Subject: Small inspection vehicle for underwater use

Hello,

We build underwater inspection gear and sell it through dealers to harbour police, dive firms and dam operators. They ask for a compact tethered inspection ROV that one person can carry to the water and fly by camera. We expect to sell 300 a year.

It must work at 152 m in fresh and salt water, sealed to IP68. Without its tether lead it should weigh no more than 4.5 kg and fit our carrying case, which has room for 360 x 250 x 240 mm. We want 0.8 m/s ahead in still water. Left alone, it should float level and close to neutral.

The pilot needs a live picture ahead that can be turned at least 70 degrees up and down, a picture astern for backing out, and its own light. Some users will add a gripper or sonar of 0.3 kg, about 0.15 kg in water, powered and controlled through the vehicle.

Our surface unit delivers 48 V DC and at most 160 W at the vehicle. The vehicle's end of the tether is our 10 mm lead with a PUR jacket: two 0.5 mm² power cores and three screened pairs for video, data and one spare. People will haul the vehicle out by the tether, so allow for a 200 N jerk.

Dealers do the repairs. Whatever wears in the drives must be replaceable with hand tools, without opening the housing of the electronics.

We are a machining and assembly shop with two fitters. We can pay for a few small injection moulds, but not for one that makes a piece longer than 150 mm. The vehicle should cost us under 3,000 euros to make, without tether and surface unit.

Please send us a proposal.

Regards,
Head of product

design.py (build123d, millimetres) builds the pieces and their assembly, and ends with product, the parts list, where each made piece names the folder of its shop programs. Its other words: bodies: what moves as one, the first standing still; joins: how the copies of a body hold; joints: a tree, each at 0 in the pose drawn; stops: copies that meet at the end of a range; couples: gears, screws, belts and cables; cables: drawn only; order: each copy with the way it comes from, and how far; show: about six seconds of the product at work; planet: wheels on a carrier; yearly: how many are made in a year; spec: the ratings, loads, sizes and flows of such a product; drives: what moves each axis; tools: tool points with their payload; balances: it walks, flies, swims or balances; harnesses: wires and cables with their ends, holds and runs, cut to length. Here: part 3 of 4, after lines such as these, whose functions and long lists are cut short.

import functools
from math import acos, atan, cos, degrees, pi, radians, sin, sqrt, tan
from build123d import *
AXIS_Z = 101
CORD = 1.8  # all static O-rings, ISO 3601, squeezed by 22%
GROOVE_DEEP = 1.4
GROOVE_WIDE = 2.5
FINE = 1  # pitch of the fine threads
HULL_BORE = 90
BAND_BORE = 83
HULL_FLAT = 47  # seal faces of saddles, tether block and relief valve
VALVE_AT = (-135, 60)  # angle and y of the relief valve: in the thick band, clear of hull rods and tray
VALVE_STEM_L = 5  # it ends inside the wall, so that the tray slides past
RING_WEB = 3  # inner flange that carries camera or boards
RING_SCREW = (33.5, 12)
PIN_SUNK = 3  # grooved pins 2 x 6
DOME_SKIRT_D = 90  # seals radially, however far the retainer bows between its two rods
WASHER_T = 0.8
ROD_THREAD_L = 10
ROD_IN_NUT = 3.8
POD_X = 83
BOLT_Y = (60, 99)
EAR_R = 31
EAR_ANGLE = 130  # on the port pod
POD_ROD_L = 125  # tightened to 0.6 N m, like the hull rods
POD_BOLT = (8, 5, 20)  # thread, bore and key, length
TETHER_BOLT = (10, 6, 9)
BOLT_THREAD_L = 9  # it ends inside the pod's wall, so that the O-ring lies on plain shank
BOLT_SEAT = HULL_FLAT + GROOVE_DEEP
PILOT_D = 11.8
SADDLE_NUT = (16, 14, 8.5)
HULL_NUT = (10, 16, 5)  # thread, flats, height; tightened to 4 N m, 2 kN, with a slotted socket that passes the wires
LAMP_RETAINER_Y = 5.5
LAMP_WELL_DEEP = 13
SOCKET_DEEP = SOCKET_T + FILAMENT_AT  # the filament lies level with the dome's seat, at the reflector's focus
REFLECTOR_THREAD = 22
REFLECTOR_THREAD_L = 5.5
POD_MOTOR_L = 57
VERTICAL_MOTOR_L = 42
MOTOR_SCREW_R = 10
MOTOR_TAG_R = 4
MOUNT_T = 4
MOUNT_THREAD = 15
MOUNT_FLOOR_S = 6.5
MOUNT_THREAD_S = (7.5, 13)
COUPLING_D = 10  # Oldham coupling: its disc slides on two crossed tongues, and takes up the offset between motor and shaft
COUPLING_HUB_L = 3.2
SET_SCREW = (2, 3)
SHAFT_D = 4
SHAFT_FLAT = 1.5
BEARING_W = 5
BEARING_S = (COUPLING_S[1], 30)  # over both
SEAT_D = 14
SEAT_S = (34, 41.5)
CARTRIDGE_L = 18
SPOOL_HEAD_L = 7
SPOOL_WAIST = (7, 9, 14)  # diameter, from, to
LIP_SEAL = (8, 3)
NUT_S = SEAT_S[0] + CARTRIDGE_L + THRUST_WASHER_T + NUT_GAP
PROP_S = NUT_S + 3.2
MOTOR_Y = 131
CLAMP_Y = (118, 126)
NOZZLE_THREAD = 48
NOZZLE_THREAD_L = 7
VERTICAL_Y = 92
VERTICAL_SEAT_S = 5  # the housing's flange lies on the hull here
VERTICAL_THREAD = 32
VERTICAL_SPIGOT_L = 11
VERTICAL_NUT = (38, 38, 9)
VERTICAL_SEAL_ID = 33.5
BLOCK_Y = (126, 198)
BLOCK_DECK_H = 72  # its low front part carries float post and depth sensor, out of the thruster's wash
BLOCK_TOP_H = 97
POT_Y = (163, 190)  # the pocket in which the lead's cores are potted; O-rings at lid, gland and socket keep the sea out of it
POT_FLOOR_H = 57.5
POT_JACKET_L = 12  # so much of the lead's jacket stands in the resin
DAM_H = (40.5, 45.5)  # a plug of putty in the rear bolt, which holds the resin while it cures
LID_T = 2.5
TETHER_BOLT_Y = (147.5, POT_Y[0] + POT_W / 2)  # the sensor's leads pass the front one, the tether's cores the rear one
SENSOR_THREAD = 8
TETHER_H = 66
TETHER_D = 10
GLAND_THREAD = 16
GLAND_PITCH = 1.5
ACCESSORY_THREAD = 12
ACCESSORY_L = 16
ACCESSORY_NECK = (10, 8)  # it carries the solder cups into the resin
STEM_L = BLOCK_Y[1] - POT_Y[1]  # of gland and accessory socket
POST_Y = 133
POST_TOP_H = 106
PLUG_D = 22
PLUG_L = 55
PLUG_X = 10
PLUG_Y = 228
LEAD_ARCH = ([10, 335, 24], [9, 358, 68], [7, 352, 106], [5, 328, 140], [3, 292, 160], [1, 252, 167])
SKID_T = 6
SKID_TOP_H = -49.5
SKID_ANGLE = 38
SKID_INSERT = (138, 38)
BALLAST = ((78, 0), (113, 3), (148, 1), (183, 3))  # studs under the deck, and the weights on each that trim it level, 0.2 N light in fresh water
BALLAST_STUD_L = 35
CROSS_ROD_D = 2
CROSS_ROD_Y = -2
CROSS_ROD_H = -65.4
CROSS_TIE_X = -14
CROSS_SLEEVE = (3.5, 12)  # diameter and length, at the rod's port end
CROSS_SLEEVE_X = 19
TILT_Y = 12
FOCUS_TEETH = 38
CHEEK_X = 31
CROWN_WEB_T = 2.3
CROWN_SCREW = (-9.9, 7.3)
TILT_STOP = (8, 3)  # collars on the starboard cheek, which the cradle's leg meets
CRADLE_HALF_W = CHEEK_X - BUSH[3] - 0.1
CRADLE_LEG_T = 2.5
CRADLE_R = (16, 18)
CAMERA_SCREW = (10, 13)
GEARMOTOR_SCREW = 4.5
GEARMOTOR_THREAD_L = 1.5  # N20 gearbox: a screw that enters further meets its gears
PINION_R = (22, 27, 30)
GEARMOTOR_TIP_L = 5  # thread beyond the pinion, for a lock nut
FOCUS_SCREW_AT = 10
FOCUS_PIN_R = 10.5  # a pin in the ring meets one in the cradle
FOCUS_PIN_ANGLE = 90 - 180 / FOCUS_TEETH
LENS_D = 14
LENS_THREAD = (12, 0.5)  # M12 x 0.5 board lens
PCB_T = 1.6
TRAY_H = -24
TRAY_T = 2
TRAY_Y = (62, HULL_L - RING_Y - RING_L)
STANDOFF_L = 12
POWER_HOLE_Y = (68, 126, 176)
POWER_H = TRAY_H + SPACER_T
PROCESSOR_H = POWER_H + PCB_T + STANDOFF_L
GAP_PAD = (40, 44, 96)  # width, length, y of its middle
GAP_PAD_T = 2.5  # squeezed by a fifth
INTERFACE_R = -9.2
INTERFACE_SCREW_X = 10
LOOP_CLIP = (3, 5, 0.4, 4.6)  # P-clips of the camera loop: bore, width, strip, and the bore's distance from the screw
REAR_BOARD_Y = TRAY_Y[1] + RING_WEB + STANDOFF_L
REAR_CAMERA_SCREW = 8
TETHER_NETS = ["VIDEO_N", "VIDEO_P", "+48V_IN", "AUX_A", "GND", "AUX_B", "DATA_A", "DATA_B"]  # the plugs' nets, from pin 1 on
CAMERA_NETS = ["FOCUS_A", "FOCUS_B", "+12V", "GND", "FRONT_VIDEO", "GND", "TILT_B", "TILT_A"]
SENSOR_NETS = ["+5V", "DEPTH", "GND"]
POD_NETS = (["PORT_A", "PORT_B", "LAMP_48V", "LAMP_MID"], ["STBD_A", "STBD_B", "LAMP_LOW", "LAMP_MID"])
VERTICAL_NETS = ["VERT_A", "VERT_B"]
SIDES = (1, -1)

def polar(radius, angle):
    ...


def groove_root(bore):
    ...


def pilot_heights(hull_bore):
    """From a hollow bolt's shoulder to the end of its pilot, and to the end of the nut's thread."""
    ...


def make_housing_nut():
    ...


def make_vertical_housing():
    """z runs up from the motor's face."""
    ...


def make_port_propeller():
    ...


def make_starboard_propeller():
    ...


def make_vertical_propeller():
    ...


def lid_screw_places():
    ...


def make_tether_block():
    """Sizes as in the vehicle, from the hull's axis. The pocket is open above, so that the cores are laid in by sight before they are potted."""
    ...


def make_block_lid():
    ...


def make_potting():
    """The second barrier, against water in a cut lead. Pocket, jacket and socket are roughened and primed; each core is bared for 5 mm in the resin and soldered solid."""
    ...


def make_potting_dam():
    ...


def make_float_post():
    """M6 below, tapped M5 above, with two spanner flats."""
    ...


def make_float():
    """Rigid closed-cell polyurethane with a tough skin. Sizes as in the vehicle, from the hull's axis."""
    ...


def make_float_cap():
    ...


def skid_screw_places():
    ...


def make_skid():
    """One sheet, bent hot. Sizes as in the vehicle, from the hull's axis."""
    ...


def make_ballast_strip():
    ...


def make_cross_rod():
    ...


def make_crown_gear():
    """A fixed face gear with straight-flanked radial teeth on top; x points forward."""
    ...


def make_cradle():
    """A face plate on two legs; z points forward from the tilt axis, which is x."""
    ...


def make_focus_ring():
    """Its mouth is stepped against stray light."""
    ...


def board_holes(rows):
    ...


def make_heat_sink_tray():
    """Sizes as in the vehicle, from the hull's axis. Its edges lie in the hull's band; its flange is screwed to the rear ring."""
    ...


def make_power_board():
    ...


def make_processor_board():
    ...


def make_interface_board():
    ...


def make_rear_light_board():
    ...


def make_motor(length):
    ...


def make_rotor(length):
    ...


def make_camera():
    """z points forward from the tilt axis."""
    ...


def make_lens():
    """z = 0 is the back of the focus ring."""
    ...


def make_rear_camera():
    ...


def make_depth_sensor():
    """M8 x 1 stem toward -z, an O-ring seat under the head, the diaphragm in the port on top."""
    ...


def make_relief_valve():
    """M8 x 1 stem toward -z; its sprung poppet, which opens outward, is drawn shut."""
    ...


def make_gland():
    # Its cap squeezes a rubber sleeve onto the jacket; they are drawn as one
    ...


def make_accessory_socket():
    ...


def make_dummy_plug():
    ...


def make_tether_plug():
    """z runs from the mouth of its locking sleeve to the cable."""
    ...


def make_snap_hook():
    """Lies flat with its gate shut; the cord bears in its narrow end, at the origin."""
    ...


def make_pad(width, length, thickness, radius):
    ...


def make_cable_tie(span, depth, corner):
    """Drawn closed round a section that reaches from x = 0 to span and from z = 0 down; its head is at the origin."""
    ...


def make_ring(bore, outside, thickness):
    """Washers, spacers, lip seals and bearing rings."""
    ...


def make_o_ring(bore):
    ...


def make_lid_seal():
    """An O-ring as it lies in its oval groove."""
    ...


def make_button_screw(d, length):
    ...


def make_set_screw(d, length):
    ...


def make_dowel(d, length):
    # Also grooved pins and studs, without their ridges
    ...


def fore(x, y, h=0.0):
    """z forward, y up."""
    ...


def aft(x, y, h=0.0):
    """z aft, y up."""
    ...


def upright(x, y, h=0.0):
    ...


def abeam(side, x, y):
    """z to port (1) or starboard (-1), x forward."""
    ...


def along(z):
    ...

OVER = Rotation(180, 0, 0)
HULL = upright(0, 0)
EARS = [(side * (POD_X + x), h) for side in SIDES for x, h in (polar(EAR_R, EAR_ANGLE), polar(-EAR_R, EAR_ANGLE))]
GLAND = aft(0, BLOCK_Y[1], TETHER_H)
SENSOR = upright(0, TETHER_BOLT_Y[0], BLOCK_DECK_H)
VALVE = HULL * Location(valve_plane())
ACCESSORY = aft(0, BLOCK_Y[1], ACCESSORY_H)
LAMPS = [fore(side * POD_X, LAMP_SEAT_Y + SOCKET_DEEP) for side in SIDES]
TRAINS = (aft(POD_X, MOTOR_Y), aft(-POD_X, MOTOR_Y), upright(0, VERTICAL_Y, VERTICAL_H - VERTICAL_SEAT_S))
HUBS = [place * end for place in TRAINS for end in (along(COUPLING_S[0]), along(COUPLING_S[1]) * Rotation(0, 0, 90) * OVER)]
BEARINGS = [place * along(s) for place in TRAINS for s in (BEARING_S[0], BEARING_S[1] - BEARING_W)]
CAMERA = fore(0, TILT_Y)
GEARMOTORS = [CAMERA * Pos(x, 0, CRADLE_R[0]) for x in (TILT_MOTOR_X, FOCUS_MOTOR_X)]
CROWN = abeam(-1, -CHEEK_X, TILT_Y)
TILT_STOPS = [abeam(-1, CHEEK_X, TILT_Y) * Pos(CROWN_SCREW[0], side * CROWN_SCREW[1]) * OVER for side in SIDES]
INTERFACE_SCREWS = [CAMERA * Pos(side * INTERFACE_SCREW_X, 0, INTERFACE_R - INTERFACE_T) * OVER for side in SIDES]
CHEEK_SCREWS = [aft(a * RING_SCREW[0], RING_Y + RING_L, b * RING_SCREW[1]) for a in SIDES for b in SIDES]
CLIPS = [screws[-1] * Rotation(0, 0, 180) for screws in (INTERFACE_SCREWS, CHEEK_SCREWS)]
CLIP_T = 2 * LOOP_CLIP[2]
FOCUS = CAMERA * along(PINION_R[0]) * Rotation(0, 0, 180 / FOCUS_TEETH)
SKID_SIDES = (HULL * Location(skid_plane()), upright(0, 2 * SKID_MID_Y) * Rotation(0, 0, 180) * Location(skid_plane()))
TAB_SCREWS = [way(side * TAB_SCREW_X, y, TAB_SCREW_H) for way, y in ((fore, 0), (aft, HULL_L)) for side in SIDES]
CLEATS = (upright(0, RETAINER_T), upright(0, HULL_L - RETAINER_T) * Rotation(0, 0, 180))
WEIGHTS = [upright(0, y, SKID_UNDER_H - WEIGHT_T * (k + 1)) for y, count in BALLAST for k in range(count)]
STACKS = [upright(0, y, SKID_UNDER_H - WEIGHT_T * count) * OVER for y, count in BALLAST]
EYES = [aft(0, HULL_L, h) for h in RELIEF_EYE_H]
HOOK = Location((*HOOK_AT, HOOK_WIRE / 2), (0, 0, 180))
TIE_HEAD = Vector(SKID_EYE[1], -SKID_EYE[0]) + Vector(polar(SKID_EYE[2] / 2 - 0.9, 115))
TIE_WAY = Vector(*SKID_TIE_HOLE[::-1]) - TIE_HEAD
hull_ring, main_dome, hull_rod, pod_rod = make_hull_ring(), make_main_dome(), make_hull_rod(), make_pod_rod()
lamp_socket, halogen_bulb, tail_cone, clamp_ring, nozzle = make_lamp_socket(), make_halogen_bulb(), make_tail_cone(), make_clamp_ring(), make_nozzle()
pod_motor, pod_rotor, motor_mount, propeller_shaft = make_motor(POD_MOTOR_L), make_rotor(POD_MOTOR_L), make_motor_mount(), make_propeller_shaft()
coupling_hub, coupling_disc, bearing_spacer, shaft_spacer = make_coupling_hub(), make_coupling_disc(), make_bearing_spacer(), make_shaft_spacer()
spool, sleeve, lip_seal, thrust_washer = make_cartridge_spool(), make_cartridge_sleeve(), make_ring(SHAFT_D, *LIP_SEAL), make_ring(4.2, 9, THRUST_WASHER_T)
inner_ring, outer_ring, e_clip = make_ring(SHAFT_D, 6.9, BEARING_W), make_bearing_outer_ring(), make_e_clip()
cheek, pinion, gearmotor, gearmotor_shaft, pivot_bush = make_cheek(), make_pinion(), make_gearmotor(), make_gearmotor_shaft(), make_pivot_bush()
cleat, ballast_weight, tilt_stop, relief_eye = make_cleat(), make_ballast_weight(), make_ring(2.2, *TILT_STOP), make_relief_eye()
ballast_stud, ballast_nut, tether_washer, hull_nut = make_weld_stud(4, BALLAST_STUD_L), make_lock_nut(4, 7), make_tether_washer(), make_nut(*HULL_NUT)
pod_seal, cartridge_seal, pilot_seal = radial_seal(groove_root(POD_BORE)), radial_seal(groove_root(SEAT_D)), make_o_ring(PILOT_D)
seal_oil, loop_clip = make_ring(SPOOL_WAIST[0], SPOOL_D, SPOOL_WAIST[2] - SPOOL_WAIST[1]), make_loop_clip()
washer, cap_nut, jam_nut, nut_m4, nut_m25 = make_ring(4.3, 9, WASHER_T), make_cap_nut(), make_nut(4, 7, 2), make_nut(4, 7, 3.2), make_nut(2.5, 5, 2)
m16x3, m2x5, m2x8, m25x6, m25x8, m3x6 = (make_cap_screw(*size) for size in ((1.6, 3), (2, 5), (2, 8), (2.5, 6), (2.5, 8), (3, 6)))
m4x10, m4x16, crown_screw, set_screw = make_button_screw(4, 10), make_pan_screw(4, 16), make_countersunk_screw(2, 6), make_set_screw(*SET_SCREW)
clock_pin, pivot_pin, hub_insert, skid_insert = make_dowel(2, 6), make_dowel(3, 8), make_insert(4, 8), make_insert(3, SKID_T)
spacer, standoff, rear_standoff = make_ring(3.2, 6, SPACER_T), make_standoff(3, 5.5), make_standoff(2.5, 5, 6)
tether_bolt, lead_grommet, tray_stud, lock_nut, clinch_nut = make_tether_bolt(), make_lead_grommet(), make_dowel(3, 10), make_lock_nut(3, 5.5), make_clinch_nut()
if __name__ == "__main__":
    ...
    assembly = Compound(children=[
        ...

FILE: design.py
        *[aft(x, LAMP_RETAINER_Y - WASHER_T - ROD_IN_NUT, h) * pod_rod for x, h in EARS],  # Pod rod
        *[fore(side * POD_X, CLAMP_Y[1]) * Rotation(0, 0, side * EAR_ANGLE) * clamp_ring for side in SIDES],  # Clamp ring
        *[aft(side * POD_X, CLAMP_Y[1]) * Rotation(0, 0, 90 + 90 * side) * nozzle for side in SIDES],  # Nozzle

        *[place * tail_cone for place in TRAINS[:2]],  # Tail cone
        *[place * pod_motor for place in TRAINS[:2]],  # Pod motor
        *[place * pod_rotor for place in TRAINS[:2]],  # Pod motor rotor
        TRAINS[2] * make_vertical_housing(),  # Vertical housing-1
        TRAINS[2] * along(VERTICAL_SEAT_S + GROOVE_DEEP / 2) * make_o_ring(VERTICAL_SEAL_ID),  # Housing O-ring-1
        upright(0, VERTICAL_Y, BAND_BORE / 2 - VERTICAL_NUT[2]) * make_housing_nut(),  # Housing nut-1
        TRAINS[2] * make_motor(VERTICAL_MOTOR_L),  # Vertical motor-1
        TRAINS[2] * make_rotor(VERTICAL_MOTOR_L),  # Vertical motor rotor-1
        *[place * motor_mount for place in TRAINS],  # Motor mount
        *[place * Pos(*polar(MOTOR_SCREW_R, a), MOUNT_T) * m2x8 for place in TRAINS for a in (60, 180, 300)],  # Motor screw
        *[place * coupling_hub for place in HUBS],  # Coupling hub
        *[place * coupling_disc for place in TRAINS],  # Coupling disc
        *[place * Pos(SHAFT_FLAT + SET_SCREW[1], 0, COUPLING_HUB_L / 2) * Rotation(0, 90, 0) * set_screw for place in HUBS],  # Set screw
        *[place * propeller_shaft for place in TRAINS],  # Propeller shaft
        *[place * inner_ring for place in BEARINGS],  # Bearing inner ring
        *[place * outer_ring for place in BEARINGS],  # Bearing outer ring
        *[place * along(BEARING_S[0] + BEARING_W) * bearing_spacer for place in TRAINS],  # Bearing spacer
        *[place * along(BEARING_S[0] + BEARING_W) * shaft_spacer for place in TRAINS],  # Shaft spacer
        *[place * along(BEARING_S[1]) * e_clip for place in TRAINS],  # E-clip
        *[place * along(SEAT_S[0]) * spool for place in TRAINS],  # Cartridge spool
        *[place * along(SEAT_S[0] + SPOOL_HEAD_L) * sleeve for place in TRAINS],  # Cartridge sleeve
        *[place * along(SEAT_S[0] + SPOOL_WAIST[1]) * seal_oil for place in TRAINS],  # Seal oil
        *[place * along(SEAT_S[0] + 2 + GROOVE_WIDE / 2) * cartridge_seal for place in TRAINS],  # Cartridge O-ring
        *[place * along(SEAT_S[0] + s) * lip_seal for place in TRAINS for s in (0, CARTRIDGE_L - LIP_SEAL[1])],  # Lip seal
        *[place * along(SEAT_S[0] + CARTRIDGE_L) * thrust_washer for place in TRAINS],  # Seal washer
        *[place * along(NUT_S) * nut_m4 for place in TRAINS],  # Propeller nut
        *[place * along(PROP_S) * OVER * hub_insert for place in TRAINS],  # Hub insert
        TRAINS[0] * along(PROP_S) * make_port_propeller(),  # Port propeller-1
        TRAINS[1] * along(PROP_S) * make_starboard_propeller(),  # Starboard propeller-1
        TRAINS[2] * along(PROP_S) * make_vertical_propeller(),  # Vertical propeller-1

        HULL * make_tether_block(),  # Tether block-1
        *[upright(0, y, BOLT_SEAT) * OVER * tether_bolt for y in TETHER_BOLT_Y],  # Tether bolt
        GLAND * make_gland(),  # Tether gland-1
        GLAND * along(GROOVE_DEEP / 2) * make_o_ring(GLAND_THREAD),  # Gland O-ring-1
        ACCESSORY * make_accessory_socket(),  # Accessory socket-1
        ACCESSORY * along(GROOVE_DEEP / 2) * make_o_ring(ACCESSORY_THREAD),  # Socket O-ring-1
        ACCESSORY * along(ACCESSORY_L) * make_dummy_plug(),  # Dummy plug-1
        upright(0, TETHER_BOLT_Y[1], DAM_H[0]) * make_potting_dam(),  # Potting dam-1
        HULL * make_potting(),  # Potting-1
        upright(0, 0, BLOCK_TOP_H - GROOVE_DEEP / 2) * make_lid_seal(),  # Lid O-ring-1
        upright(0, 0, BLOCK_TOP_H) * make_block_lid(),  # Block lid-1
        *[upright(x, y, BLOCK_TOP_H + LID_T) * m25x8 for x, y in lid_screw_places()],  # Lid screw
        aft(PLUG_X, PLUG_Y, PLUG_D / 2 - AXIS_Z) * make_tether_plug(),  # Tether plug-1
        SENSOR * make_depth_sensor(),  # Depth sensor-1
        VALVE * make_relief_valve(),  # Relief valve-1
        upright(0, POST_Y, BLOCK_DECK_H) * make_float_post(),  # Float post-1
        HULL * make_float(),  # Float-1
        HULL * make_float_cap(),  # Float cap-1
        upright(0, POST_Y, POST_TOP_H) * make_ring(5.3, 15, 1),  # Float washer-1
        upright(0, POST_Y, POST_TOP_H + 1) * make_button_screw(5, 10),  # Float screw-1

        HULL * make_skid(),  # Skid-1
        *[place * cleat for place in CLEATS],  # Cleat
        *[upright(x, y, SKID_TOP_H) * m4x10 for x, y in skid_screw_places()],  # Cleat screw
        *[place * along(WASHER_T) * m4x16 for place in TAB_SCREWS],  # Skid screw
        *[place * Pos(SKID_INSERT[1], end * SKID_INSERT[0]) * skid_insert for place in SKID_SIDES for end in SIDES],  # Skid insert
        upright(0, 0, SKID_TOP_H) * make_ballast_strip(),  # Ballast strip-1
        *[upright(0, y, SKID_TOP_H) * ballast_stud for y, _ in BALLAST],  # Ballast stud
        *[place * ballast_weight for place in WEIGHTS],  # Ballast weight
        *[place * washer for place in STACKS],  # Ballast washer
        *[place * along(WASHER_T) * ballast_nut for place in STACKS],  # Ballast nut
        *[place * relief_eye for place in EYES],  # Relief eye
        HOOK * make_snap_hook(),  # Snap hook-1
        HULL * make_cross_rod(),  # Cross rod-1
        SKID_SIDES[0] * Location(Plane(TIE_HEAD, x_dir=TIE_WAY, z_dir=(0, 0, 1))) * make_cable_tie(TIE_WAY.length - 1.5, SKID_T, 0.1),  # Skid tie-1
        upright(CROSS_TIE_X, CROSS_ROD_Y, CROSS_ROD_H) * Rotation(90, 0, 90) * Pos(-CROSS_ROD_D / 2, 0, CROSS_ROD_D / 2) * make_cable_tie(CROSS_ROD_D, CROSS_ROD_D, 0.9),  # Rod tie-1
        upright(CROSS_SLEEVE_X, CROSS_ROD_Y, CROSS_ROD_H) * Rotation(0, 90, 0) * make_ring(CROSS_ROD_D, *CROSS_SLEEVE),  # Rod sleeve-1

        *[abeam(side, CHEEK_X, TILT_Y) * cheek for side in SIDES],  # Cheek
        *[place * along(CLIP_T * (k == 3)) * m25x8 for k, place in enumerate(CHEEK_SCREWS)],  # Cheek screw
        *[place * loop_clip for place in CLIPS],  # Loop clip
        *[abeam(side, CHEEK_X, TILT_Y) * OVER * pivot_bush for side in SIDES],  # Pivot bush
        *[abeam(side, CRADLE_HALF_W - CRADLE_LEG_T, TILT_Y) * pivot_pin for side in SIDES],  # Pivot pin
        CROWN * make_crown_gear(),  # Crown gear-1
        *[CROWN * Pos(CROWN_SCREW[0], side * CROWN_SCREW[1], CROWN_WEB_T) * crown_screw for side in SIDES],  # Crown screw
        *[place * tilt_stop for place in TILT_STOPS],  # Tilt stop
        *[place * along(TILT_STOP[1]) * m2x8 for place in TILT_STOPS],  # Stop screw
        CAMERA * make_cradle(),  # Cradle-1
        CAMERA * Pos(0, -FOCUS_PIN_R, CRADLE_R[0]) * make_dowel(2, 5),  # Focus stop-1
        CAMERA * make_camera(),  # Camera-1
        *[CAMERA * Pos(a * CAMERA_SCREW[0], b * CAMERA_SCREW[1], CRADLE_R[1]) * m2x5 for a in SIDES for b in SIDES],  # Camera screw
        *[place * along(CLIP_T * k) * m2x5 for k, place in enumerate(INTERFACE_SCREWS)],  # Camera screw
        *[fore(side * REAR_CAMERA_SCREW, REAR_BOARD_Y) * m2x5 for side in SIDES],  # Camera screw
        FOCUS * make_lens(),  # Lens-1
        FOCUS * make_focus_ring(),  # Focus ring-1
        FOCUS * Pos(*polar(FOCUS_PIN_R, FOCUS_PIN_ANGLE), PIN_SUNK - 6) * make_dowel(2, 6),  # Focus pin-1
        FOCUS * Pos(0, -(LENS_D - 0.05) / 2 - 5, FOCUS_SCREW_AT) * Rotation(90, 0, 0) * make_set_screw(2.5, 5),  # Focus screw-1
        *[place * gearmotor for place in GEARMOTORS],  # Gearmotor
        *[place * gearmotor_shaft for place in GEARMOTORS],  # Gearmotor shaft
        *[place * Pos(0, side * GEARMOTOR_SCREW, CRADLE_R[1] - CRADLE_R[0]) * m16x3 for place in GEARMOTORS for side in SIDES],  # Gearmotor screw
        *[place * along(PINION_R[0] - CRADLE_R[0]) * pinion for place in GEARMOTORS],  # Pinion
        *[place * along(PINION_R[2] - CRADLE_R[0]) * lock_nut for place in GEARMOTORS],  # Pinion nut
        CAMERA * along(INTERFACE_R) * OVER * make_interface_board(),  # Interface board-1

        HULL * make_heat_sink_tray(),  # Heat sink tray-1
        upright(0, GAP_PAD[2], TRAY_H) * make_pad(*GAP_PAD[:2], GAP_PAD_T, 1),  # Gap pad-1
        *[upright(x, y, TRAY_H - TRAY_T) * tray_stud for x, y in board_holes(POWER_HOLE_Y)],  # Tray stud
        *[upright(x, y, TRAY_H) * spacer for x, y in board_holes(POWER_HOLE_Y)],  # Board spacer
        upright(0, 0, POWER_H) * make_power_board(),  # Power board-1
        *[upright(x, y, POWER_H + PCB_T) * standoff for x, y in board_holes(POWER_HOLE_Y[1:])],  # Standoff
        upright(0, 0, PROCESSOR_H) * make_processor_board(),  # Processor board-1
        *[upright(x, y, POWER_H + PCB_T) * lock_nut for x, y in board_holes(POWER_HOLE_Y[:1])],  # Board nut
        *[upright(x, y, PROCESSOR_H + PCB_T) * m3x6 for x, y in board_holes(POWER_HOLE_Y[1:])],  # Board screw
        *[aft(side * RING_SCREW[0], TRAY_Y[1] + RING_WEB, -RING_SCREW[1]) * m25x8 for side in SIDES],  # Tray screw
        *[fore(side * RING_SCREW[0], TRAY_Y[1] - TRAY_T, -RING_SCREW[1]) * clinch_nut for side in SIDES],  # Tray nut
        *[aft(side * RING_SCREW[0], REAR_BOARD_Y + PCB_T, RING_SCREW[1]) * m25x6 for side in SIDES],  # Rear screw
        *[aft(side * RING_SCREW[0], TRAY_Y[1] + RING_WEB, RING_SCREW[1]) * rear_standoff for side in SIDES],  # Rear standoff
        *[fore(side * RING_SCREW[0], TRAY_Y[1], RING_SCREW[1]) * nut_m25 for side in SIDES],  # Standoff nut
        aft(0, REAR_BOARD_Y) * make_rear_light_board(),  # Rear light board-1
        aft(0, REAR_BOARD_Y + PCB_T) * make_rear_camera(),  # Rear camera-1
        aft(0, TRAY_Y[1], -15) * make_pad(36, 14, 9, 4),  # Desiccant pack-1
    ])


# ---------------------------------------------------------------- the product


def copies(name, *numbers):
    return [f"{name}-{n}" for n in numbers]


def point(place, x=0.0, y=0.0, z=0.0):
    return [round(v, 3) for v in (place * Pos(x, y, z)).position]


def thread(male, d, pitch, start, end):
    """Between two points, or two heights on the piece's axis."""
    start, end = (list(p) if isinstance(p, tuple) else [0, 0, p] for p in (start, end))
    return {"male": male, "d": d, "pitch": pitch, "from": start, "to": end}


def made(name, material, finish, *threads, **more):
    return {name: {"folder": name.lower().replace(" ", "_"), "material": material, "finish": finish, **({"threads": list(threads)} if threads else {}), **more}}


def bought(name, what, material=None, finish=None, grams=None, *threads, **more):
    given = {"material": material, "finish": finish, "grams": grams, "threads": list(threads)}
    return {name: {"bought": what, **{key: value for key, value in given.items() if value}, **more}}


def put(names, way=None, travel=30, **more):
    return {"put": [names] if isinstance(names, str) else names, **({"from": list(way), "travel": travel} if way else {}), **more}


ALUMINIUM, STAINLESS, BRASS, ACETAL = "aluminium 6061-T6", "stainless steel 316", "brass C360", "acetal (POM)"
BLACK, BRIGHT, YELLOW = "black anodised", "stainless steel", "#e9e22b"
FORE, AFT, ABOVE, BELOW, PORT = (0, -1, 0), (0, 1, 0), (0, 0, 1), (0, 0, -1), (1, 0, 0)
PROPELLERS = ("Port propeller", "Starboard propeller", "Vertical propeller")
MOTORS = ("Pod motor-1", "Pod motor-2", "Vertical motor-1")
HOUSINGS = ("Tail cone-1", "Tail cone-2", "Vertical housing-1")
ROTORS = ("Pod motor rotor-1", "Pod motor rotor-2", "Vertical motor rotor-1")
STUDS = range(1, len(BALLAST) + 1)
MOUNT_SOCKET = thread(False, MOUNT_THREAD, FINE, MOUNT_FLOOR_S, MOUNT_THREAD_S[1] + 1.5)

PIECES = [
    made("Hull tube", ALUMINIUM, BLACK),
    made("Hull ring", ALUMINIUM, BLACK),
    made("Main dome", "acrylic", "clear"),
    made("Front retainer", ALUMINIUM, BLACK),
    made("Rear retainer", ALUMINIUM, BLACK),
    made("Hull rod", STAINLESS, BRIGHT),
    made("Pod tube", ALUMINIUM, BLACK),
    made("Pod saddle", ALUMINIUM, BLACK),
    made("Pod washer", ALUMINIUM, "aluminium"),
    made("Saddle nut", ALUMINIUM, "aluminium", thread(False, POD_BOLT[0], FINE, 0, SADDLE_NUT[2])),
    made("Pod bolt", "stainless steel 303", BRIGHT, thread(True, POD_BOLT[0], FINE, BOLT_THREAD_L - POD_BOLT[2], -POD_BOLT[2]), thread(True, HULL_NUT[0], FINE, *pilot_heights(BAND_BORE))),
    made("Tether bolt", "stainless steel 303", BRIGHT, thread(True, TETHER_BOLT[0], FINE, -1.5, -TETHER_BOLT[2]), thread(True, HULL_NUT[0], FINE, *pilot_heights(HULL_BORE))),
    made("Lamp housing", ALUMINIUM, BLACK, thread(False, REFLECTOR_THREAD, FINE, LAMP_WELL_DEEP, SOCKET_DEEP - 1.5)),
    made("Reflector", ALUMINIUM, "polished aluminium", thread(True, REFLECTOR_THREAD, FINE, -LAMP_WELL_DEEP, -LAMP_WELL_DEEP - REFLECTOR_THREAD_L)),
    made("Lamp dome", "PC", "#d9dbde plastic"),  # frosted; the sea cools it, so in air the lamps burn only briefly
    made("Lamp retainer", ALUMINIUM, BLACK),
    made("Pod rod", STAINLESS, BRIGHT, thread(True, 4, 0.7, 0, ROD_THREAD_L), thread(True, 4, 0.7, POD_ROD_L - ROD_THREAD_L, POD_ROD_L)),
    made("Clamp ring", ALUMINIUM, BLACK, *[thread(False, 4, 0.7, (side * EAR_R, 0, 0), (side * EAR_R, 0, CLAMP_Y[1] - CLAMP_Y[0])) for side in SIDES]),
    made("Tail cone", ALUMINIUM, BLACK, MOUNT_SOCKET, thread(True, NOZZLE_THREAD, FINE, CLAMP_Y[1] - MOTOR_Y, CLAMP_Y[1] - MOTOR_Y + NOZZLE_THREAD_L)),
    made("Nozzle", ACETAL, "black plastic", thread(False, NOZZLE_THREAD, FINE, 0, NOZZLE_THREAD_L)),

    made("Vertical housing", ALUMINIUM, BLACK, MOUNT_SOCKET, thread(True, VERTICAL_THREAD, FINE, -VERTICAL_SPIGOT_L, 0)),
    made("Housing nut", ALUMINIUM, "aluminium", thread(False, VERTICAL_THREAD, FINE, 0, VERTICAL_NUT[2])),
    made("Motor mount", ALUMINIUM, "aluminium", thread(True, MOUNT_THREAD, FINE, *MOUNT_THREAD_S)),
    made("Bearing spacer", ALUMINIUM, "aluminium"),
    made("Propeller shaft", STAINLESS, BRIGHT),
    made("Cartridge spool", BRASS, "brass"),
    made("Cartridge sleeve", "acrylic", "clear"),
    *[made(name, "PA6-GF30", "black plastic") for name in PROPELLERS],
    made("Tether block", ALUMINIUM, BLACK, *[thread(False, TETHER_BOLT[0], FINE, (0, y, HULL_FLAT), (0, y, HULL_FLAT + TETHER_BOLT[2] + 3.5)) for y in TETHER_BOLT_Y],
         thread(False, 6, 1, (0, POST_Y, BLOCK_DECK_H), (0, POST_Y, BLOCK_DECK_H - 10))),
    made("Float post", "stainless steel 303", BRIGHT, thread(True, 6, 1, -8, -2)),
    made("Float", "foam", YELLOW + " plastic"),  # rigid closed-cell polyurethane of 240 kg/m3, about 200 g, which bears the rated depth
    made("Float cap", "ASA", YELLOW + " plastic"),
    made("Skid", "ABS", "black plastic"),
    made("Cleat", ALUMINIUM, BLACK),
    made("Ballast weight", STAINLESS, "black paint"),
    made("Cross rod", STAINLESS, BRIGHT),
    made("Cheek", ALUMINIUM, BLACK),
    made("Crown gear", ACETAL, "white plastic"),
    made("Cradle", ALUMINIUM, BLACK),
    made("Pinion", BRASS, "brass"),
    made("Focus ring", ACETAL, "black plastic"),
    made("Heat sink tray", "aluminium 5052-H32", "aluminium"),
    *[made(name, "FR4", "green") for name in ("Power board", "Processor board", "Interface board", "Rear light board")],
    made("Tether washer", ALUMINIUM, "aluminium"),
    made("Shaft spacer", ALUMINIUM, "aluminium"),
    made("Block lid", ALUMINIUM, BLACK),
    made("Ballast strip", STAINLESS, BRIGHT),

    *[bought(name, what, "steel", "zinc steel", grams, *threads) for kind, what, case, rotor in (
        ("Pod", "brushed DC motor 26 x 57, 48 V, 45 W, 6400 rpm, 0.05 N m", 118, 38), ("Vertical", "brushed DC motor 26 x 42, 48 V, 23 W, 6400 rpm, 0.03 N m", 87, 27))
      for name, grams, threads in ((f"{kind} motor", case, [thread(False, 2, 0.4, (*polar(MOTOR_SCREW_R, a), 0), (*polar(MOTOR_SCREW_R, a), -5)) for a in (60, 180, 300)]),
                                   (f"{kind} motor rotor", rotor, []))],
    bought("Gearmotor", "micro gear motor 12 x 10, 12 V, 30 rpm, 0.06 N m, D shaft with M3 tip", "steel", "zinc steel", 8.5,
           *[thread(False, 1.6, 0.35, (0, side * GEARMOTOR_SCREW, 0), (0, side * GEARMOTOR_SCREW, -GEARMOTOR_THREAD_L)) for side in SIDES]),
    bought("Gearmotor shaft", "micro gear motor 12 x 10, 12 V, 30 rpm, 0.06 N m, D shaft with M3 tip", "steel", "steel", 1.8,
           thread(True, 3, 0.5, PINION_R[2] - CRADLE_R[0] - 1, PINION_R[2] - CRADLE_R[0] + GEARMOTOR_TIP_L)),
    bought("Camera", "colour CCD camera module, 570 lines, 12 V 1.5 W, M12 lens holder", "ABS", "black plastic", 20, thread(False, *LENS_THREAD, CRADLE_R[0] + 5, CRADLE_R[0] - 6),
           *[thread(False, 2, 0.4, (a * CAMERA_SCREW[0], b * CAMERA_SCREW[1], CRADLE_R[0]), (a * CAMERA_SCREW[0], b * CAMERA_SCREW[1], CRADLE_R[0] - 4)) for a in SIDES for b in SIDES],
           *[thread(False, 2, 0.4, (side * INTERFACE_SCREW_X, 0, INTERFACE_R), (side * INTERFACE_SCREW_X, 0, INTERFACE_R + 5)) for side in SIDES]),
    bought("Lens", "board lens 3.6 mm, M12 x 0.5", "glass", "black plastic", 6, thread(True, *LENS_THREAD, -9, 1)),
    bought("Rear camera", "monochrome camera module with lens and solder pins, 12 V 1 W", "ABS", "black plastic", 12,
           *[thread(False, 2, 0.4, (side * REAR_CAMERA_SCREW, 0, 0), (side * REAR_CAMERA_SCREW, 0, 5)) for side in SIDES]),
    bought("Lamp socket", "ceramic G4 lamp socket with PTFE leads", "ceramic", "white plastic", 4),
    bought("Halogen bulb", "halogen bulb G4, 24 V 20 W", "glass", "clear", 2),
    bought("Depth sensor", "pressure sensor 0 to 20 bar, 5 V ratiometric, M8 x 1 bulkhead stem with leads", STAINLESS, BRIGHT, 11, thread(True, SENSOR_THREAD, FINE, 0, -9)),
    bought("Relief valve", "pressure relief valve M8 x 1 with O-ring seat, opens outward at 0.5 bar, bears 30 bar from outside, anodised", ALUMINIUM, BLACK, 3,
           thread(True, SENSOR_THREAD, FINE, 0, -VALVE_STEM_L)),
    bought("Tether gland", "underwater cable penetrator M16 x 1.5 for 10 mm cable, with compression seal and O-ring seat, anodised, 30 bar", ALUMINIUM, BLACK, 12,
           thread(True, GLAND_THREAD, GLAND_PITCH, 0, -STEM_L)),
    bought("Potting", "two-part polyurethane potting resin for underwater cable joints, with its primer", "resin", "black plastic", 15),
    bought("Potting dam", "two-part epoxy putty, 0.1 ml", "resin", "grey plastic", 0.15),
    bought("Accessory socket", "wet-mateable 4-contact bulkhead socket M12 x 1 with O-ring seat and solder cups, 30 bar, 300 V 3 A", "PA6-GF30", "black plastic", 9,
           thread(True, ACCESSORY_THREAD, FINE, 0, -STEM_L)),
    bought("Dummy plug", "dummy plug for a wet-mateable 4-contact socket", "rubber CR", "black rubber", 3),
    bought("Seal oil", "white mineral oil ISO VG 32, 0.3 ml", "oil", "clear", 0.25),
    bought("Tether plug", "wet-mateable 8-contact plug with locking sleeve, 300 V 5 A", ACETAL, "black plastic", 30),
    bought("Gap pad", "thermal gap pad 40 x 44 x 2.5", "silicone", "grey rubber", 11),
    bought("Lead grommet", "silicone sleeve grommet for a 7 mm hole, bore 4, 200 C", "silicone", "grey rubber", 0.2),
    bought("Relief eye", "shouldered eye bolt M4 x 7, stainless, 50 kg", STAINLESS, BRIGHT, 2.2, thread(True, 4, 0.7, 0, -7)),
    bought("Coupling hub", "hub of a miniature Oldham coupling 10 x 10.2, bore 4, for a set screw M2", ALUMINIUM, "aluminium", 0.65,
           thread(False, SET_SCREW[0], 0.4, (COUPLING_D / 2, 0, COUPLING_HUB_L / 2), (SHAFT_D / 2, 0, COUPLING_HUB_L / 2))),
    bought("Coupling disc", "disc of a miniature Oldham coupling 10 x 10.2, 0.3 N m, 0.2 mm of offset at 10000 rpm", ACETAL, "black plastic", 0.25),
    bought("Ballast stud", f"weld stud M4 x {BALLAST_STUD_L}, ISO 13918 PT, stainless A4", STAINLESS, BRIGHT, 2.9, thread(True, 4, 0.7, -2, -BALLAST_STUD_L)),
    bought("Loop clip", "plastic-coated P-clip for a 3 mm bundle, 5 wide", ALUMINIUM, "black plastic", 0.15),
    bought("Snap hook", "snap hook DIN 5299 C 40 x 4, stainless, 45 kg", STAINLESS, BRIGHT, 9),  # its sprung gate is drawn shut
    bought("Rod sleeve", "silicone sleeve, bore 1.5, 12 long, stretched on", "silicone", "grey rubber", 0.1),
    bought("Desiccant pack", "silica gel sachet 3 g", "fabric", "white plastic", 3),
    *[bought(name, "nylon cable tie, 2.5 wide", "PA6", "white plastic", 0.3) for name in ("Skid tie", "Rod tie")],
    *[bought(name, "BEARING 624") for name in ("Bearing inner ring", "Bearing outer ring")],
    bought("Lip seal", "spring-loaded rotary lip seal 4 x 8 x 3, 20 bar", "rubber FKM", "black rubber", 0.3),
    bought("Seal washer", "nylon thrust washer 4.2 x 9 x 1.5", "PA6", "white plastic", 0.1),
    bought("Pivot bush", "flanged plain bush 3 x 4.5 x 5, flange 7.5, plastic", "filled pa6 with solid lubricant", "dark grey plastic", 0.09),
    bought("Tilt stop", "round spacer M2 x 3, bore 2.2, outside 8, nylon", "pa6", "black plastic", 0.16),
    bought("Board spacer", "round spacer M3 x 2, bore 3.2, outside 6, nylon", "pa6", "natural white nylon", 0.05),
    bought("Standoff", "hexagon standoff M3 x 12, female-female, 5.5 across flats, brass", "brass", "brass", 2.11, thread(False, 3, 0.5, 0, 6), thread(False, 3, 0.5, STANDOFF_L, STANDOFF_L - 6)),
    bought("Rear standoff", "male-female hexagon standoff M2.5 x 12 + 6, 5 across flats, brass", "brass", "brass", 2.24, thread(True, 2.5, 0.45, -0.7, -6), thread(False, 2.5, 0.45, STANDOFF_L, STANDOFF_L - 5)),
    bought("Float washer", "large washer 5.3 x 15 x 1, stainless", STAINLESS, BRIGHT, 1.2),
    *[bought(name, f"grooved pin DIN 1473 2 x {length}, stainless", STAINLESS, BRIGHT, grams) for name, length, grams in (("Focus pin", 6, 0.15), ("Focus stop", 5, 0.12))],
    bought("Clocking pin", "grooved pin DIN 1473 2 x 6, aluminium", ALUMINIUM, "aluminium", 0.05),
    bought("Hull nut", "ISO4035 M10x1", ALUMINIUM, "aluminium"),  # aluminium does not gall on the stainless bolts
    bought("Isolating washer", "NYLON M4"),
    bought("Hub insert", "INSERT M4x8"),
    bought("Skid insert", "self-tapping threaded insert M3 x 6, outside 5 x 0.5, stainless", STAINLESS, BRIGHT, 0.5, thread(True, 5, -0.5, 0, -SKID_T), thread(False, 3, 0.5, 0, -SKID_T)),
    bought("Lid O-ring", f"nitrile O-ring ISO 3601, bore 24.3, cord {CORD}, laid in an oval groove", "rubber NBR", "black rubber", 0.26),
    *[bought(name, f"ORING {bore:g}x{CORD}", "rubber NBR", "black rubber") for name, bore in (
        ("Port O-ring", POD_BOLT[0]), ("Pilot O-ring", PILOT_D), ("Housing O-ring", VERTICAL_SEAL_ID), ("Cartridge O-ring", groove_root(SEAT_D)),
        ("Dome O-ring", DOME_SKIRT_D), ("Hull O-ring", 85), ("Pod O-ring", 42.5), ("Lamp O-ring", 37.5),
        ("Gland O-ring", GLAND_THREAD), ("Socket O-ring", PILOT_D))],  # free sizes; they are drawn as fitted
    *[bought(name, size, STAINLESS, BRIGHT) for name, size in (
        ("Cap nut", "DIN1587 M4"), ("Jam nut", "ISO4035 M4"), ("Propeller nut", "ISO4032 M4"), ("Pinion nut", "ISO10511 M3"), ("Standoff nut", "ISO4032 M2.5"),
        ("Tray stud", "STUD M3x10"), ("Board nut", "ISO10511 M3"), ("Tray screw", "ISO4762 M2.5x8"), ("Tray nut", "CLINCH M2.5"), ("Ballast nut", "ISO10511 M4"), ("Pivot pin", "ISO2338 3x8"),
        ("Stop screw", "ISO4762 M2x8"), ("E-clip", "DIN6799 3.2"), ("Set screw", "ISO4026 M2x3"), ("Focus screw", "ISO4026 M2.5x5"),
        ("Socket screw", "ISO4762 M2x8"), ("Motor screw", "ISO4762 M2x8"), ("Camera screw", "ISO4762 M2x5"), ("Gearmotor screw", "ISO4762 M1.6x3"), ("Cheek screw", "ISO4762 M2.5x8"),
        ("Rear screw", "ISO4762 M2.5x6"), ("Board screw", "ISO4762 M3x6"), ("Crown screw", "ISO10642 M2x6"), ("Cleat screw", "ISO7380 M4x10"), ("Skid screw", "ISO7045 M4x16"),
        ("Float screw", "ISO7380 M5x10"), ("Lid screw", "ISO4762 M2.5x8"), ("Ballast washer", "ISO7089 M4"))],
]


def turning(k):
    """All that turns with propeller k."""
    return [ROTORS[k - 1], f"{PROPELLERS[k - 1]}-1", *[f"{name}-{n}" for name in ("Coupling hub", "Set screw", "Bearing inner ring") for n in (2 * k - 1, 2 * k)],
            *[f"{name}-{k}" for name in ("Coupling disc", "Propeller shaft", "Shaft spacer", "E-clip", "Propeller nut", "Hub insert")]]


def locking(k, inward):
    """The washers and nuts of pod or block k, carried in from the nearer end of the hull, the deeper ones first."""
    mouth, numbers = ((FORE, (2 * k, 2 * k - 1)), (AFT, (5, 6)))[k == 3]
    return [put(name, path=[[14 * v for v in inward], [120 * v for v in mouth]])
            for n in numbers for name in (f"Pod washer-{n}" if k < 3 else f"Tether washer-{n - 4}", f"Hull nut-{n}")]


def pod_mounting(k):
    out, inward, pair = (SIDES[k - 1], 0, 0), (-SIDES[k - 1], 0, 0), (2 * k - 1, 2 * k)
    return [{"group": f"saddle {k}", "steps": [put(f"Pod saddle-{k}"), put(copies("Port O-ring", *pair), out)]},
            {"group": f"pod {k}", "steps": [put(f"Pod tube-{k}"), put(f"@saddle {k}", inward), put(copies("Saddle nut", *pair), path=[[5 * v for v in out], [0, 80, 0]]),
                                            put(copies("Pod bolt", *pair), inward), put(copies("Pilot O-ring", *pair), inward)]},
            put(f"@pod {k}", out), *locking(k, inward)]


def thruster(k):
    out, back, key, across = ((AFT, FORE, (-1, 0, 0), ABOVE), (ABOVE, BELOW, PORT, AFT))[k == 3]
    housing, seal = ((f"Tail cone-{k}", f"Pod O-ring-{k + 2}"), ("Vertical housing-1", "Housing O-ring-1"))[k == 3]
    inboard, outboard = ([f"Bearing inner ring-{n}", f"Bearing outer ring-{n}"] for n in (2 * k - 1, 2 * k))
    return [{"group": f"shaft {k}", "steps": [put(f"Propeller shaft-{k}"), put(f"E-clip-{k}", [-v for v in key]), put(outboard, back), put([f"Shaft spacer-{k}", f"Bearing spacer-{k}"], back),
                                              put(inboard, back), put(f"Coupling hub-{2 * k}", back), put(f"Set screw-{2 * k}", across)]},
            {"group": f"drive {k}", "steps": [put([MOTORS[k - 1], ROTORS[k - 1]]), put(f"Coupling hub-{2 * k - 1}", out), put(f"Set screw-{2 * k - 1}", key), put(f"Coupling disc-{k}", out),
                                              put(f"Motor mount-{k}", out), put(copies("Motor screw", 3 * k - 2, 3 * k - 1, 3 * k), out), put(f"@shaft {k}", out)]},
            {"group": f"thruster {k}", "steps": [put(housing), put(seal, back), put(f"@drive {k}", back, 90)]},
            put(f"@thruster {k}", out, 70)]


def pod_closing(k):
    rods = (2 * k - 1, 2 * k)
    return [{"group": f"lamp {k}", "steps": [put(f"Lamp housing-{k}"), put([f"Pod O-ring-{k}", f"Lead grommet-{k}"], AFT), put(f"Lamp socket-{k}", FORE),
                                             put(copies("Socket screw", *rods), FORE), put(f"Lamp O-ring-{k}", FORE), put(f"Reflector-{k}", FORE)]},
            put(f"@lamp {k}", FORE), put(f"Halogen bulb-{k}", FORE), put(f"Lamp dome-{k}", FORE), put(f"Lamp retainer-{k}", FORE, 40), put(f"Clamp ring-{k}", AFT, 80),
            *[step for n in rods for step in ({"group": f"pod rod {n}", "steps": [put(f"Pod rod-{n}"), put(f"Isolating washer-{n + 4}", FORE), put(f"Cap nut-{n + 4}", FORE)]},
                                              put(f"@pod rod {n}", FORE, 130))]]


def shaft_end(k):
    out, back = ((AFT, FORE), (ABOVE, BELOW))[k == 3]
    # Each propeller is jammed against its nut on a right-hand thread, since all three run both ways.
    return [{"group": f"cartridge {k}", "steps": [put(f"Cartridge spool-{k}"), put(f"Cartridge sleeve-{k}", out), put(f"Lip seal-{2 * k - 1}", back), put(f"Seal oil-{k}", in_place="poured"),
                                                  put(f"Lip seal-{2 * k}", out), put(f"Cartridge O-ring-{k}", back)]},
            {"group": f"propeller {k}", "steps": [put(f"{PROPELLERS[k - 1]}-1"), put(f"Hub insert-{k}", back)]},
            *[put(name, out, 40) for name in (f"@cartridge {k}", f"Seal washer-{k}", f"Propeller nut-{k}", f"@propeller {k}")]]


ORDER = [
    put("Hull tube-1"), *[put(name, (cos(radians(VALVE_AT[0])), 0, sin(radians(VALVE_AT[0])))) for name in ("Port O-ring-6", "Relief valve-1")],
    *pod_mounting(1), *pod_mounting(2),
    {"group": "tether block", "steps": [
        put("Tether block-1"), put(copies("Tether bolt", 1, 2), BELOW), put("Port O-ring-5", ABOVE), put("Depth sensor-1", ABOVE, 40), put("Float post-1", ABOVE),
        put(["Gland O-ring-1", "Socket O-ring-1"], AFT), put("Tether gland-1", AFT), put("Accessory socket-1", AFT), put("Potting dam-1", in_place="poured"), put("Potting-1", in_place="poured"),
        put("Lid O-ring-1", ABOVE), put("Block lid-1", ABOVE), put(copies("Lid screw", 1, 2, 3, 4), ABOVE), put("Dummy plug-1", AFT), put(copies("Pilot O-ring", 5, 6), BELOW)]},
    put("@tether block", ABOVE), *locking(3, BELOW), put("Tether plug-1", AFT), put("Housing nut-1", path=[[0, 0, -5], [0, -100, 0]]),
    *thruster(1), *thruster(2), *thruster(3), *pod_closing(1), *pod_closing(2),
    {"group": "rear camera", "steps": [put("Rear light board-1"), put("Rear camera-1", AFT), put(copies("Camera screw", 7, 8), FORE)]},
    {"group": "electronics", "steps": [
        put("Heat sink tray-1"), put(copies("Tray stud", *range(1, 7)), BELOW), put(copies("Tray nut", 1, 2), FORE),
        put(["Gap pad-1", *copies("Board spacer", *range(1, 7))], ABOVE), put("Power board-1", ABOVE),
        put([*copies("Standoff", 1, 2, 3, 4), *copies("Board nut", 1, 2)], ABOVE), put("Processor board-1", ABOVE), put(copies("Board screw", 1, 2, 3, 4), ABOVE),
        put("Hull ring-2", AFT), put([*copies("Tray screw", 1, 2), *copies("Rear standoff", 1, 2)], AFT), put(copies("Standoff nut", 1, 2), FORE),
        put("Clocking pin-2", FORE), put("Hull O-ring-2", FORE, 180), put("Desiccant pack-1", AFT)]},
    put("@electronics", AFT, 190), put("@rear camera", AFT), put(copies("Rear screw", 1, 2), AFT),
    {"group": "focus ring", "steps": [put("Focus ring-1"), put("Focus pin-1", AFT)]},
    {"group": "cradle", "steps": [
        put("Cradle-1"), put("Pivot pin-1", PORT), put("Pivot pin-2", (-1, 0, 0)), put("Focus stop-1", FORE),
        put("Camera-1", AFT), put(["Gearmotor-1", "Gearmotor shaft-1"], AFT, 45), put(["Gearmotor-2", "Gearmotor shaft-2"], AFT, 45),
        put([*copies("Camera screw", 1, 2, 3, 4), *copies("Gearmotor screw", 1, 2, 3, 4)], FORE), put("Interface board-1", AFT),
        put("Loop clip-1", AFT), put(copies("Camera screw", 5, 6), AFT),
        put("Lens-1", FORE), put("@focus ring", FORE), put("Focus screw-1", (sin(pi / FOCUS_TEETH), 0, -cos(pi / FOCUS_TEETH))),
        put(copies("Pinion", 1, 2), FORE), put(copies("Pinion nut", 1, 2), FORE)]},
    {"group": "port cheek", "steps": [put("Cheek-1"), put("Pivot bush-1", (-1, 0, 0)), put("Crown gear-1", (-1, 0, 0)), put(copies("Crown screw", 1, 2), (-1, 0, 0))]},
    {"group": "starboard cheek", "steps": [put("Cheek-2"), put("Pivot bush-2", PORT), put(copies("Tilt stop", 1, 2), PORT), put(copies("Stop screw", 1, 2), PORT)]},
    {"group": "camera unit", "steps": [
        put("@cradle"), put("@port cheek", PORT), put("@starboard cheek", (-1, 0, 0)), put("Hull ring-1", AFT), put("Loop clip-2", AFT), put(copies("Cheek screw", 1, 2, 3, 4), AFT),
        put("Clocking pin-1", AFT), put("Hull O-ring-1", AFT)]},
    put("@camera unit", FORE),
    put("Dome O-ring-1", FORE, 45), put("Main dome-1", FORE, 45), put("Front retainer-1", FORE, 50),
    put("Dome O-ring-2", AFT), put("Main dome-2", AFT), put("Rear retainer-1", AFT, 50), put(copies("Relief eye", 1, 2), AFT),
    *[step for n in (1, 2) for step in ({"group": f"hull rod {n}", "steps": [put(f"Hull rod-{n}"), put(f"Isolating washer-{n}", FORE), put(f"Cap nut-{n}", FORE)]}, put(f"@hull rod {n}", FORE, 250))],
    put(copies("Isolating washer", 3, 4), AFT), put(copies("Jam nut", 1, 2), AFT), put(copies("Cap nut", 3, 4), AFT),
    *shaft_end(1), *shaft_end(2), *shaft_end(3), put(copies("Nozzle", 1, 2), AFT, 90),
    {"group": "ballast strip", "steps": [put("Ballast strip-1"), put(copies("Ballast stud", *STUDS), BELOW)]},
    {"group": "cross rod", "steps": [put("Cross rod-1"), put("Rod sleeve-1", in_place="threaded")]},
    {"group": "skid", "steps": [
        put("Skid-1"), *[put(copies("Skid insert", *numbers), (side * sin(radians(SKID_ANGLE)), 0, cos(radians(SKID_ANGLE)))) for side, numbers in ((1, (1, 2)), (-1, (3, 4)))],
        put(copies("Cleat", 1, 2), BELOW), put(copies("Cleat screw", 1, 2, 3, 4), ABOVE),
        put("@ballast strip", ABOVE, 45), *[put(f"Ballast weight-{k + 1}", BELOW, 40) for k in range(len(WEIGHTS))],
        put(copies("Ballast washer", *STUDS), BELOW, 40), put(copies("Ballast nut", *STUDS), BELOW, 40),
        put("@cross rod", BELOW), put("Skid tie-1", in_place="tied"), put("Rod tie-1", in_place="tied")]},
    put("@skid", BELOW), put(copies("Isolating washer", 9, 10), FORE), put(copies("Skid screw", 1, 2), FORE),
    put(copies("Isolating washer", 11, 12), AFT), put(copies("Skid screw", 3, 4), AFT), put("Snap hook-1", AFT),
    {"group": "float", "steps": [put("Float-1"), put("Float cap-1", ABOVE)]},
    put("@float", ABOVE, 80), put("Float washer-1", ABOVE), put("Float screw-1", ABOVE),
]

# Stainless and brass go into wet aluminium with jointing compound, and the hard anodising covers the cartridge seats. It is rinsed after each dive.
THREAD_LOCKED = [
    *[(f"Motor mount-{k + 1}", housing) for k, housing in enumerate(HOUSINGS)],
    *[(f"Pod bolt-{k}", f"Saddle nut-{k}") for k in (1, 2, 3, 4)],
    *[(f"Hull nut-{k + 1}", bolt) for k, bolt in enumerate(copies("Pod bolt", 1, 2, 3, 4) + copies("Tether bolt", 1, 2))],
    *[(f"{name}-{k}", seat) for name, seat in (("Tether bolt", "Tether block-1"), ("Relief eye", "Rear retainer-1")) for k in (1, 2)],
    ("Vertical housing-1", "Housing nut-1"),
    *[(f"Cap nut-{k}", f"Hull rod-{k}") for k in (1, 2)],
    *[(f"Cap nut-{k + 4}", f"Pod rod-{k}") for k in (1, 2, 3, 4)],
    *[(f"Set screw-{k}", f"Coupling hub-{k}") for k in range(1, 7)],
    *[(f"Motor screw-{k + 1}", MOTORS[k // 3]) for k in range(9)],
]

JOINS = [
    *[[f"Clocking pin-{k}", f"Hull ring-{k}", "press"] for k in (1, 2)],
    *[[*pair, "glue"] for pair in THREAD_LOCKED],  # thread locker, which a tool undoes
    *[[f"Halogen bulb-{k}", f"Lamp socket-{k}", "press"] for k in (1, 2)],  # spring contacts grip its pins
    *[[f"Cartridge sleeve-{k}", f"Cartridge spool-{k}", "glue"] for k in (1, 2, 3)],
    *[[f"Lip seal-{k}", f"Cartridge spool-{(k + 1) // 2}", "press"] for k in range(1, 7)],
    *[[f"Hub insert-{k + 1}", f"{name}-1", "press"] for k, name in enumerate(PROPELLERS)],  # knurled, and set hot
    *[[f"E-clip-{k}", f"Propeller shaft-{k}", "snap"] for k in (1, 2, 3)],
    *[[f"Ballast stud-{k}", "Ballast strip-1", "weld"] for k in STUDS],
    *[[f"Tray stud-{k}", "Heat sink tray-1", "press"] for k in range(1, 7)],  # self-clinching, their flush heads not drawn
    *[[f"Tray nut-{k}", "Heat sink tray-1", "press"] for k in (1, 2)],
    *[[f"Pivot bush-{k}", f"Cheek-{k}", "press"] for k in (1, 2)],
    *[[f"Pivot pin-{k}", "Cradle-1", "press"] for k in (1, 2)],
    *[[f"Cartridge O-ring-{k + 1}", name, "press"] for k, seat in enumerate(HOUSINGS)
      for name in (seat, f"Cartridge spool-{k + 1}")],  # a push fit, backed by the sea and kept in by the propeller nut
    *[[f"Gearmotor-{k}", "Interface board-1", "solder"] for k in (1, 2)],
    ["Potting-1", "Tether block-1", "glue"], ["Potting dam-1", "Tether bolt-2", "glue"], ["Dummy plug-1", "Accessory socket-1", "press"],
    ["Focus pin-1", "Focus ring-1", "press"], ["Focus stop-1", "Cradle-1", "press"],
    ["Float cap-1", "Float-1", "glue"], ["Cross rod-1", "Skid-1", "glue"], *[[f"Lead grommet-{k}", f"Lamp housing-{k}", "glue"] for k in (1, 2)],
    ["Gap pad-1", "Heat sink tray-1", "glue"], ["Desiccant pack-1", "Heat sink tray-1", "glue"],  # the pad's own tack, and tape that peels off
    ["Skid tie-1", "Skid-1", "tie"], ["Rod tie-1", "Cross rod-1", "tie"], ["Rod sleeve-1", "Cross rod-1", "press"],
]

# Supply: 48 V from the surface box, 3.3 A at full load, through the tether lead and a 5 A fuse. The box's main switch is the stop: it cuts every drive.
# 12 V, 0.4 A, from a converter and a 0.75 A fuse on the power board: both cameras, tilt and focus motors, rear lights, gate drivers. 5 V and 3.3 V, 45 mA: depth sensor and processor board.
# Pod motors (0.95 A; ramped to 1.7 A at most; 3.2 A stalled): a MOSFET bridge with two gate drivers and a 1.5 A fuse each, pod harnesses.
# Vertical motor (0.5 A; 1.45 A stalled): the third bridge, a 0.75 A fuse, its own harness. One shunt watches all three.
# A second shunt, in the 48 V input, watches the whole supply: the processor throttles the motors to keep it at 3.3 A.
# Lamps: two of 24 V in series on one dimmer and a 1.5 A fuse, pod harnesses. Tilt and focus motors: a dual bridge limited to 0.1 and 0.06 A, camera loop.
# Accessory socket: 48 V through a 1 A fuse, and the tether's spare pair. Video and data: a balanced, screened pair each; a TVS array guards the data pair's transceiver.
# Depth sensor: a 16-bit converter on the processor board, its own leads. The compass is on that board too. There are no brakes, encoders or fans.


def spot(x, y, h=0.0):
    return [x, y, AXIS_Z + h]


def wires(nets, start, end, size, colours, amps):
    """Pin to pin between two ends."""
    return [[net, f"{start}.{k + 1}", f"{end}.{k + 1}", f"{size} {colour}", load] for k, (net, colour, load) in enumerate(zip(nets, colours, amps))]


def pod_harnesses(k):
    """Motor and lamp part from the pod's loom at plug pairs, which can be drawn out of the pod's mouths."""
    side, nets = SIDES[k - 1], POD_NETS[k - 1]

    def at(x, y, h=0.0):
        return spot(side * x, y, h)

    motor_pair, lamp_pair = {"by": "SL 2", "at": at(POD_X, 88, 17.5), "row": PORT}, {"by": "JST SM 2", "at": at(POD_X + 17.5, 82), "row": ABOVE}
    return [
        {"name": f"Pod {k}", "after": f"@pod {k}",
         "ends": {"board": {"board": "Power board-1", "ref": f"J{k + 1}", "after": "@electronics", "fitted_in_place": True, "keyed": "a red housing to port, a green one to starboard"},
                  "motor": {**motor_pair, "out": FORE, "mates": f"Pod motor {k}.plug"}, "lamp": {**lamp_pair, "out": FORE, "mates": f"Lamp {k}.plug"}},
         "holds": {"fork": {"at": at(POD_X - 10, BOLT_Y[0]), "along": PORT}},
         "runs": [{"via": ["board", 135, at(19, 48, 14), at(13, 53, 27), at(6, 58, 14), at(14, BOLT_Y[0], 2), at(30, BOLT_Y[0]), at(60, BOLT_Y[0]), "fork"], "cover": "sleeve"},
                  ["fork", 55, at(82, 56, 2), at(82, 50, 11), at(POD_X, 60, 17.5), "motor"],
                  ["fork", 45, at(82, 60, -8), at(92, 54, -11), at(POD_X + 17, 60, -2), "lamp"]],
         "wires": [[net, f"board.{n + 1}", pin, f"AWG24 PTFE {colour}", amps] for n, (net, pin, colour, amps) in enumerate(zip(nets, ("motor.1", "motor.2", "lamp.1", "lamp.2"), POD_COLOURS, POD_AMPS))]},
        {"name": f"Pod motor {k}", "after": f"Pod motor-{k}",
         "ends": {"plug": {**motor_pair, "out": AFT, "mates": f"Pod {k}.motor"},
                  "motor": {"on": f"Pod motor-{k}", "by": "solder", "at": point(TRAINS[k - 1], z=-POD_MOTOR_L - 3), "out": FORE, "row": ABOVE, "pitch": 2 * MOTOR_TAG_R}},
         "runs": [["plug", 85, at(88, 106, 16), at(94, 96, 13), at(94, 72, 12), at(88, 63, 5), "motor"]],
         "wires": wires(nets[:2], "plug", "motor", "AWG24 PTFE", POD_COLOURS, POD_AMPS)},
        {"name": f"Lamp {k}", "after": f"Lamp socket-{k}",
         "ends": {"plug": {**lamp_pair, "out": AFT, "mates": f"Pod {k}.lamp", "fitted_in_place": True},
                  "lamp": {"on": f"Lamp socket-{k}", "by": "lead", "at": point(LAMPS[k - 1]), "out": AFT, "row": ABOVE, "pitch": 2}},
         "runs": [["plug", 100, at(99, 104, -6), at(95, 94, -13), at(90, 66, -16), at(85, 50, -6), at(POD_X, 42), "lamp"]],
         "wires": wires(nets[2:], "plug", "lamp", "AWG24 PTFE", POD_COLOURS[2:], POD_AMPS[2:])}]


def clip_hold(k):
    bore, _, strip, reach = LOOP_CLIP
    return {"by": f"Loop clip-{k}", "at": point(CLIPS[k - 1], x=reach, z=bore / 2 + strip + 0.1), "along": ABOVE}


POD_COLOURS, POD_AMPS = ("red", "black", "white", "grey"), (0.95, 0.95, 0.85, 0.85)
TETHER_CORES = [(net, f"{colour} {'0.5 mm2' if amps > 1 else '0.14 mm2'}", amps) for net, colour, amps in zip(
    TETHER_NETS, ("grey", "yellow", "red", "violet", "black", "brown", "white", "green"), (0.01, 0.01, 3.3, 0.03, 3.3, 0.03, 0.03, 0.03))]
ACCESSORY_PINS = {"AUX_A": "accessory.1", "AUX_B": "accessory.2"}

HARNESSES = [
    {"name": "Tether lead", "after": "Accessory socket-1",
     "ends": {"plug": {"on": "Tether plug-1", "by": "mould", "at": [PLUG_X, PLUG_Y + PLUG_L, PLUG_D / 2], "out": AFT},
              "strip": {"on": "Tether block-1", "by": "strip", "at": spot(0, POT_Y[1] - POT_JACKET_L, TETHER_H), "along": FORE},
              "accessory": {"on": "Accessory socket-1", "by": "solder", "at": point(ACCESSORY, z=-STEM_L - ACCESSORY_NECK[1]), "out": FORE, "row": PORT, "pitch": 1.5},
              "board": {"board": "Power board-1", "ref": "J1", "after": "@electronics", "fitted_in_place": True}},
     "holds": {"gland": {"by": "Tether gland-1", "at": spot(0, BLOCK_Y[1] + 10, TETHER_H), "along": FORE}, "fork": {"at": spot(0, TETHER_BOLT_Y[1], POT_FLOOR_H), "along": BELOW}},
     "runs": [["plug", 321, *LEAD_ARCH, "gland", 30, "strip"], ["strip", 12.5, "fork"], ["accessory", 36, "fork"],
              {"via": ["fork", 150, spot(0, TETHER_BOLT_Y[1], 30), spot(10, 155, 16), spot(27, 163, 16), spot(12, 184, 20), "board"], "cover": "twisted"}],
     "cables": [{"kind": "2x0.5 + 3x2x0.14 screened twisted pairs, water-blocked flexible underwater cable, PUR jacket", "d": TETHER_D, "from": "plug", "to": "strip",
                 "cores": [[net, str(k + 1), str(k + 1), core, amps] for k, (net, core, amps) in enumerate(TETHER_CORES)]}],
     "wires": [*[[net, f"strip.{k + 1}", ACCESSORY_PINS.get(net, f"board.{k + 1}"), f"{core} PVC", amps] for k, (net, core, amps) in enumerate(TETHER_CORES)],
               ["AUX_48V", "accessory.3", "board.4", "AWG26 PVC orange", 0.5], ["GND", "accessory.4", "board.6", "AWG26 PVC blue", 0.5]]},  # the resin bonds to PVC and PUR
    *pod_harnesses(1), *pod_harnesses(2),
    {"name": "Vertical motor", "after": "Vertical motor-1",
     "ends": {"board": {"board": "Power board-1", "ref": "J4", "after": "@electronics"},
              "motor": {"on": "Vertical motor-1", "by": "solder", "at": point(TRAINS[2], z=-VERTICAL_MOTOR_L - 2), "out": PORT, "row": AFT, "pitch": 2 * MOTOR_TAG_R}},
     "runs": [{"via": ["board", 115, spot(17, 68, 8), spot(19, 76, 25), spot(23, 92, 22), spot(22, 93, -1), "motor"], "cover": "twisted"}],
     "wires": wires(VERTICAL_NETS, "board", "motor", "AWG24 PTFE", ("red", "black"), (0.5, 0.5))},
    {"name": "Depth sensor", "after": "Depth sensor-1",
     "ends": {"board": {"board": "Processor board-1", "ref": "J3", "after": "@electronics", "fitted_in_place": True},
              "sensor": {"on": "Depth sensor-1", "by": "lead", "at": point(SENSOR, z=-9), "out": BELOW, "row": PORT, "pitch": 1.2}},
     "runs": [{"via": ["board", 125, spot(-8, 168, 16), spot(-22, 150, 14), spot(-8, 142, 16), spot(0, TETHER_BOLT_Y[0], 32), "sensor"], "cover": "twisted"}],
     "wires": wires(SENSOR_NETS, "board", "sensor", "AWG26 PTFE", ("red", "white", "black"), (0.01, 0, 0.01))},
    {"name": "Camera loop", "after": "Cheek screw-4",
     "ends": {"board": {"board": "Power board-1", "ref": "J5"}, "camera": {"board": "Interface board-1", "ref": "J1"}},
     "holds": {"cradle": clip_hold(1), "ring": clip_hold(2)},
     "runs": [["camera", 38, spot(-8, 24, -17), "cradle", 70, spot(-16, 32, 19), spot(-24, 40, 12), "ring", 85, spot(-20, 34, -26), spot(-6, 36, -10), spot(0, 43, 2), "board"]],
     "wires": wires(CAMERA_NETS, "board", "camera", "AWG30 flex", ("violet", "grey", "red", "black", "yellow", "brown", "blue", "green"), (0.06, 0.06, 0.13, 0.13, 0.02, 0.02, 0.06, 0.06))},
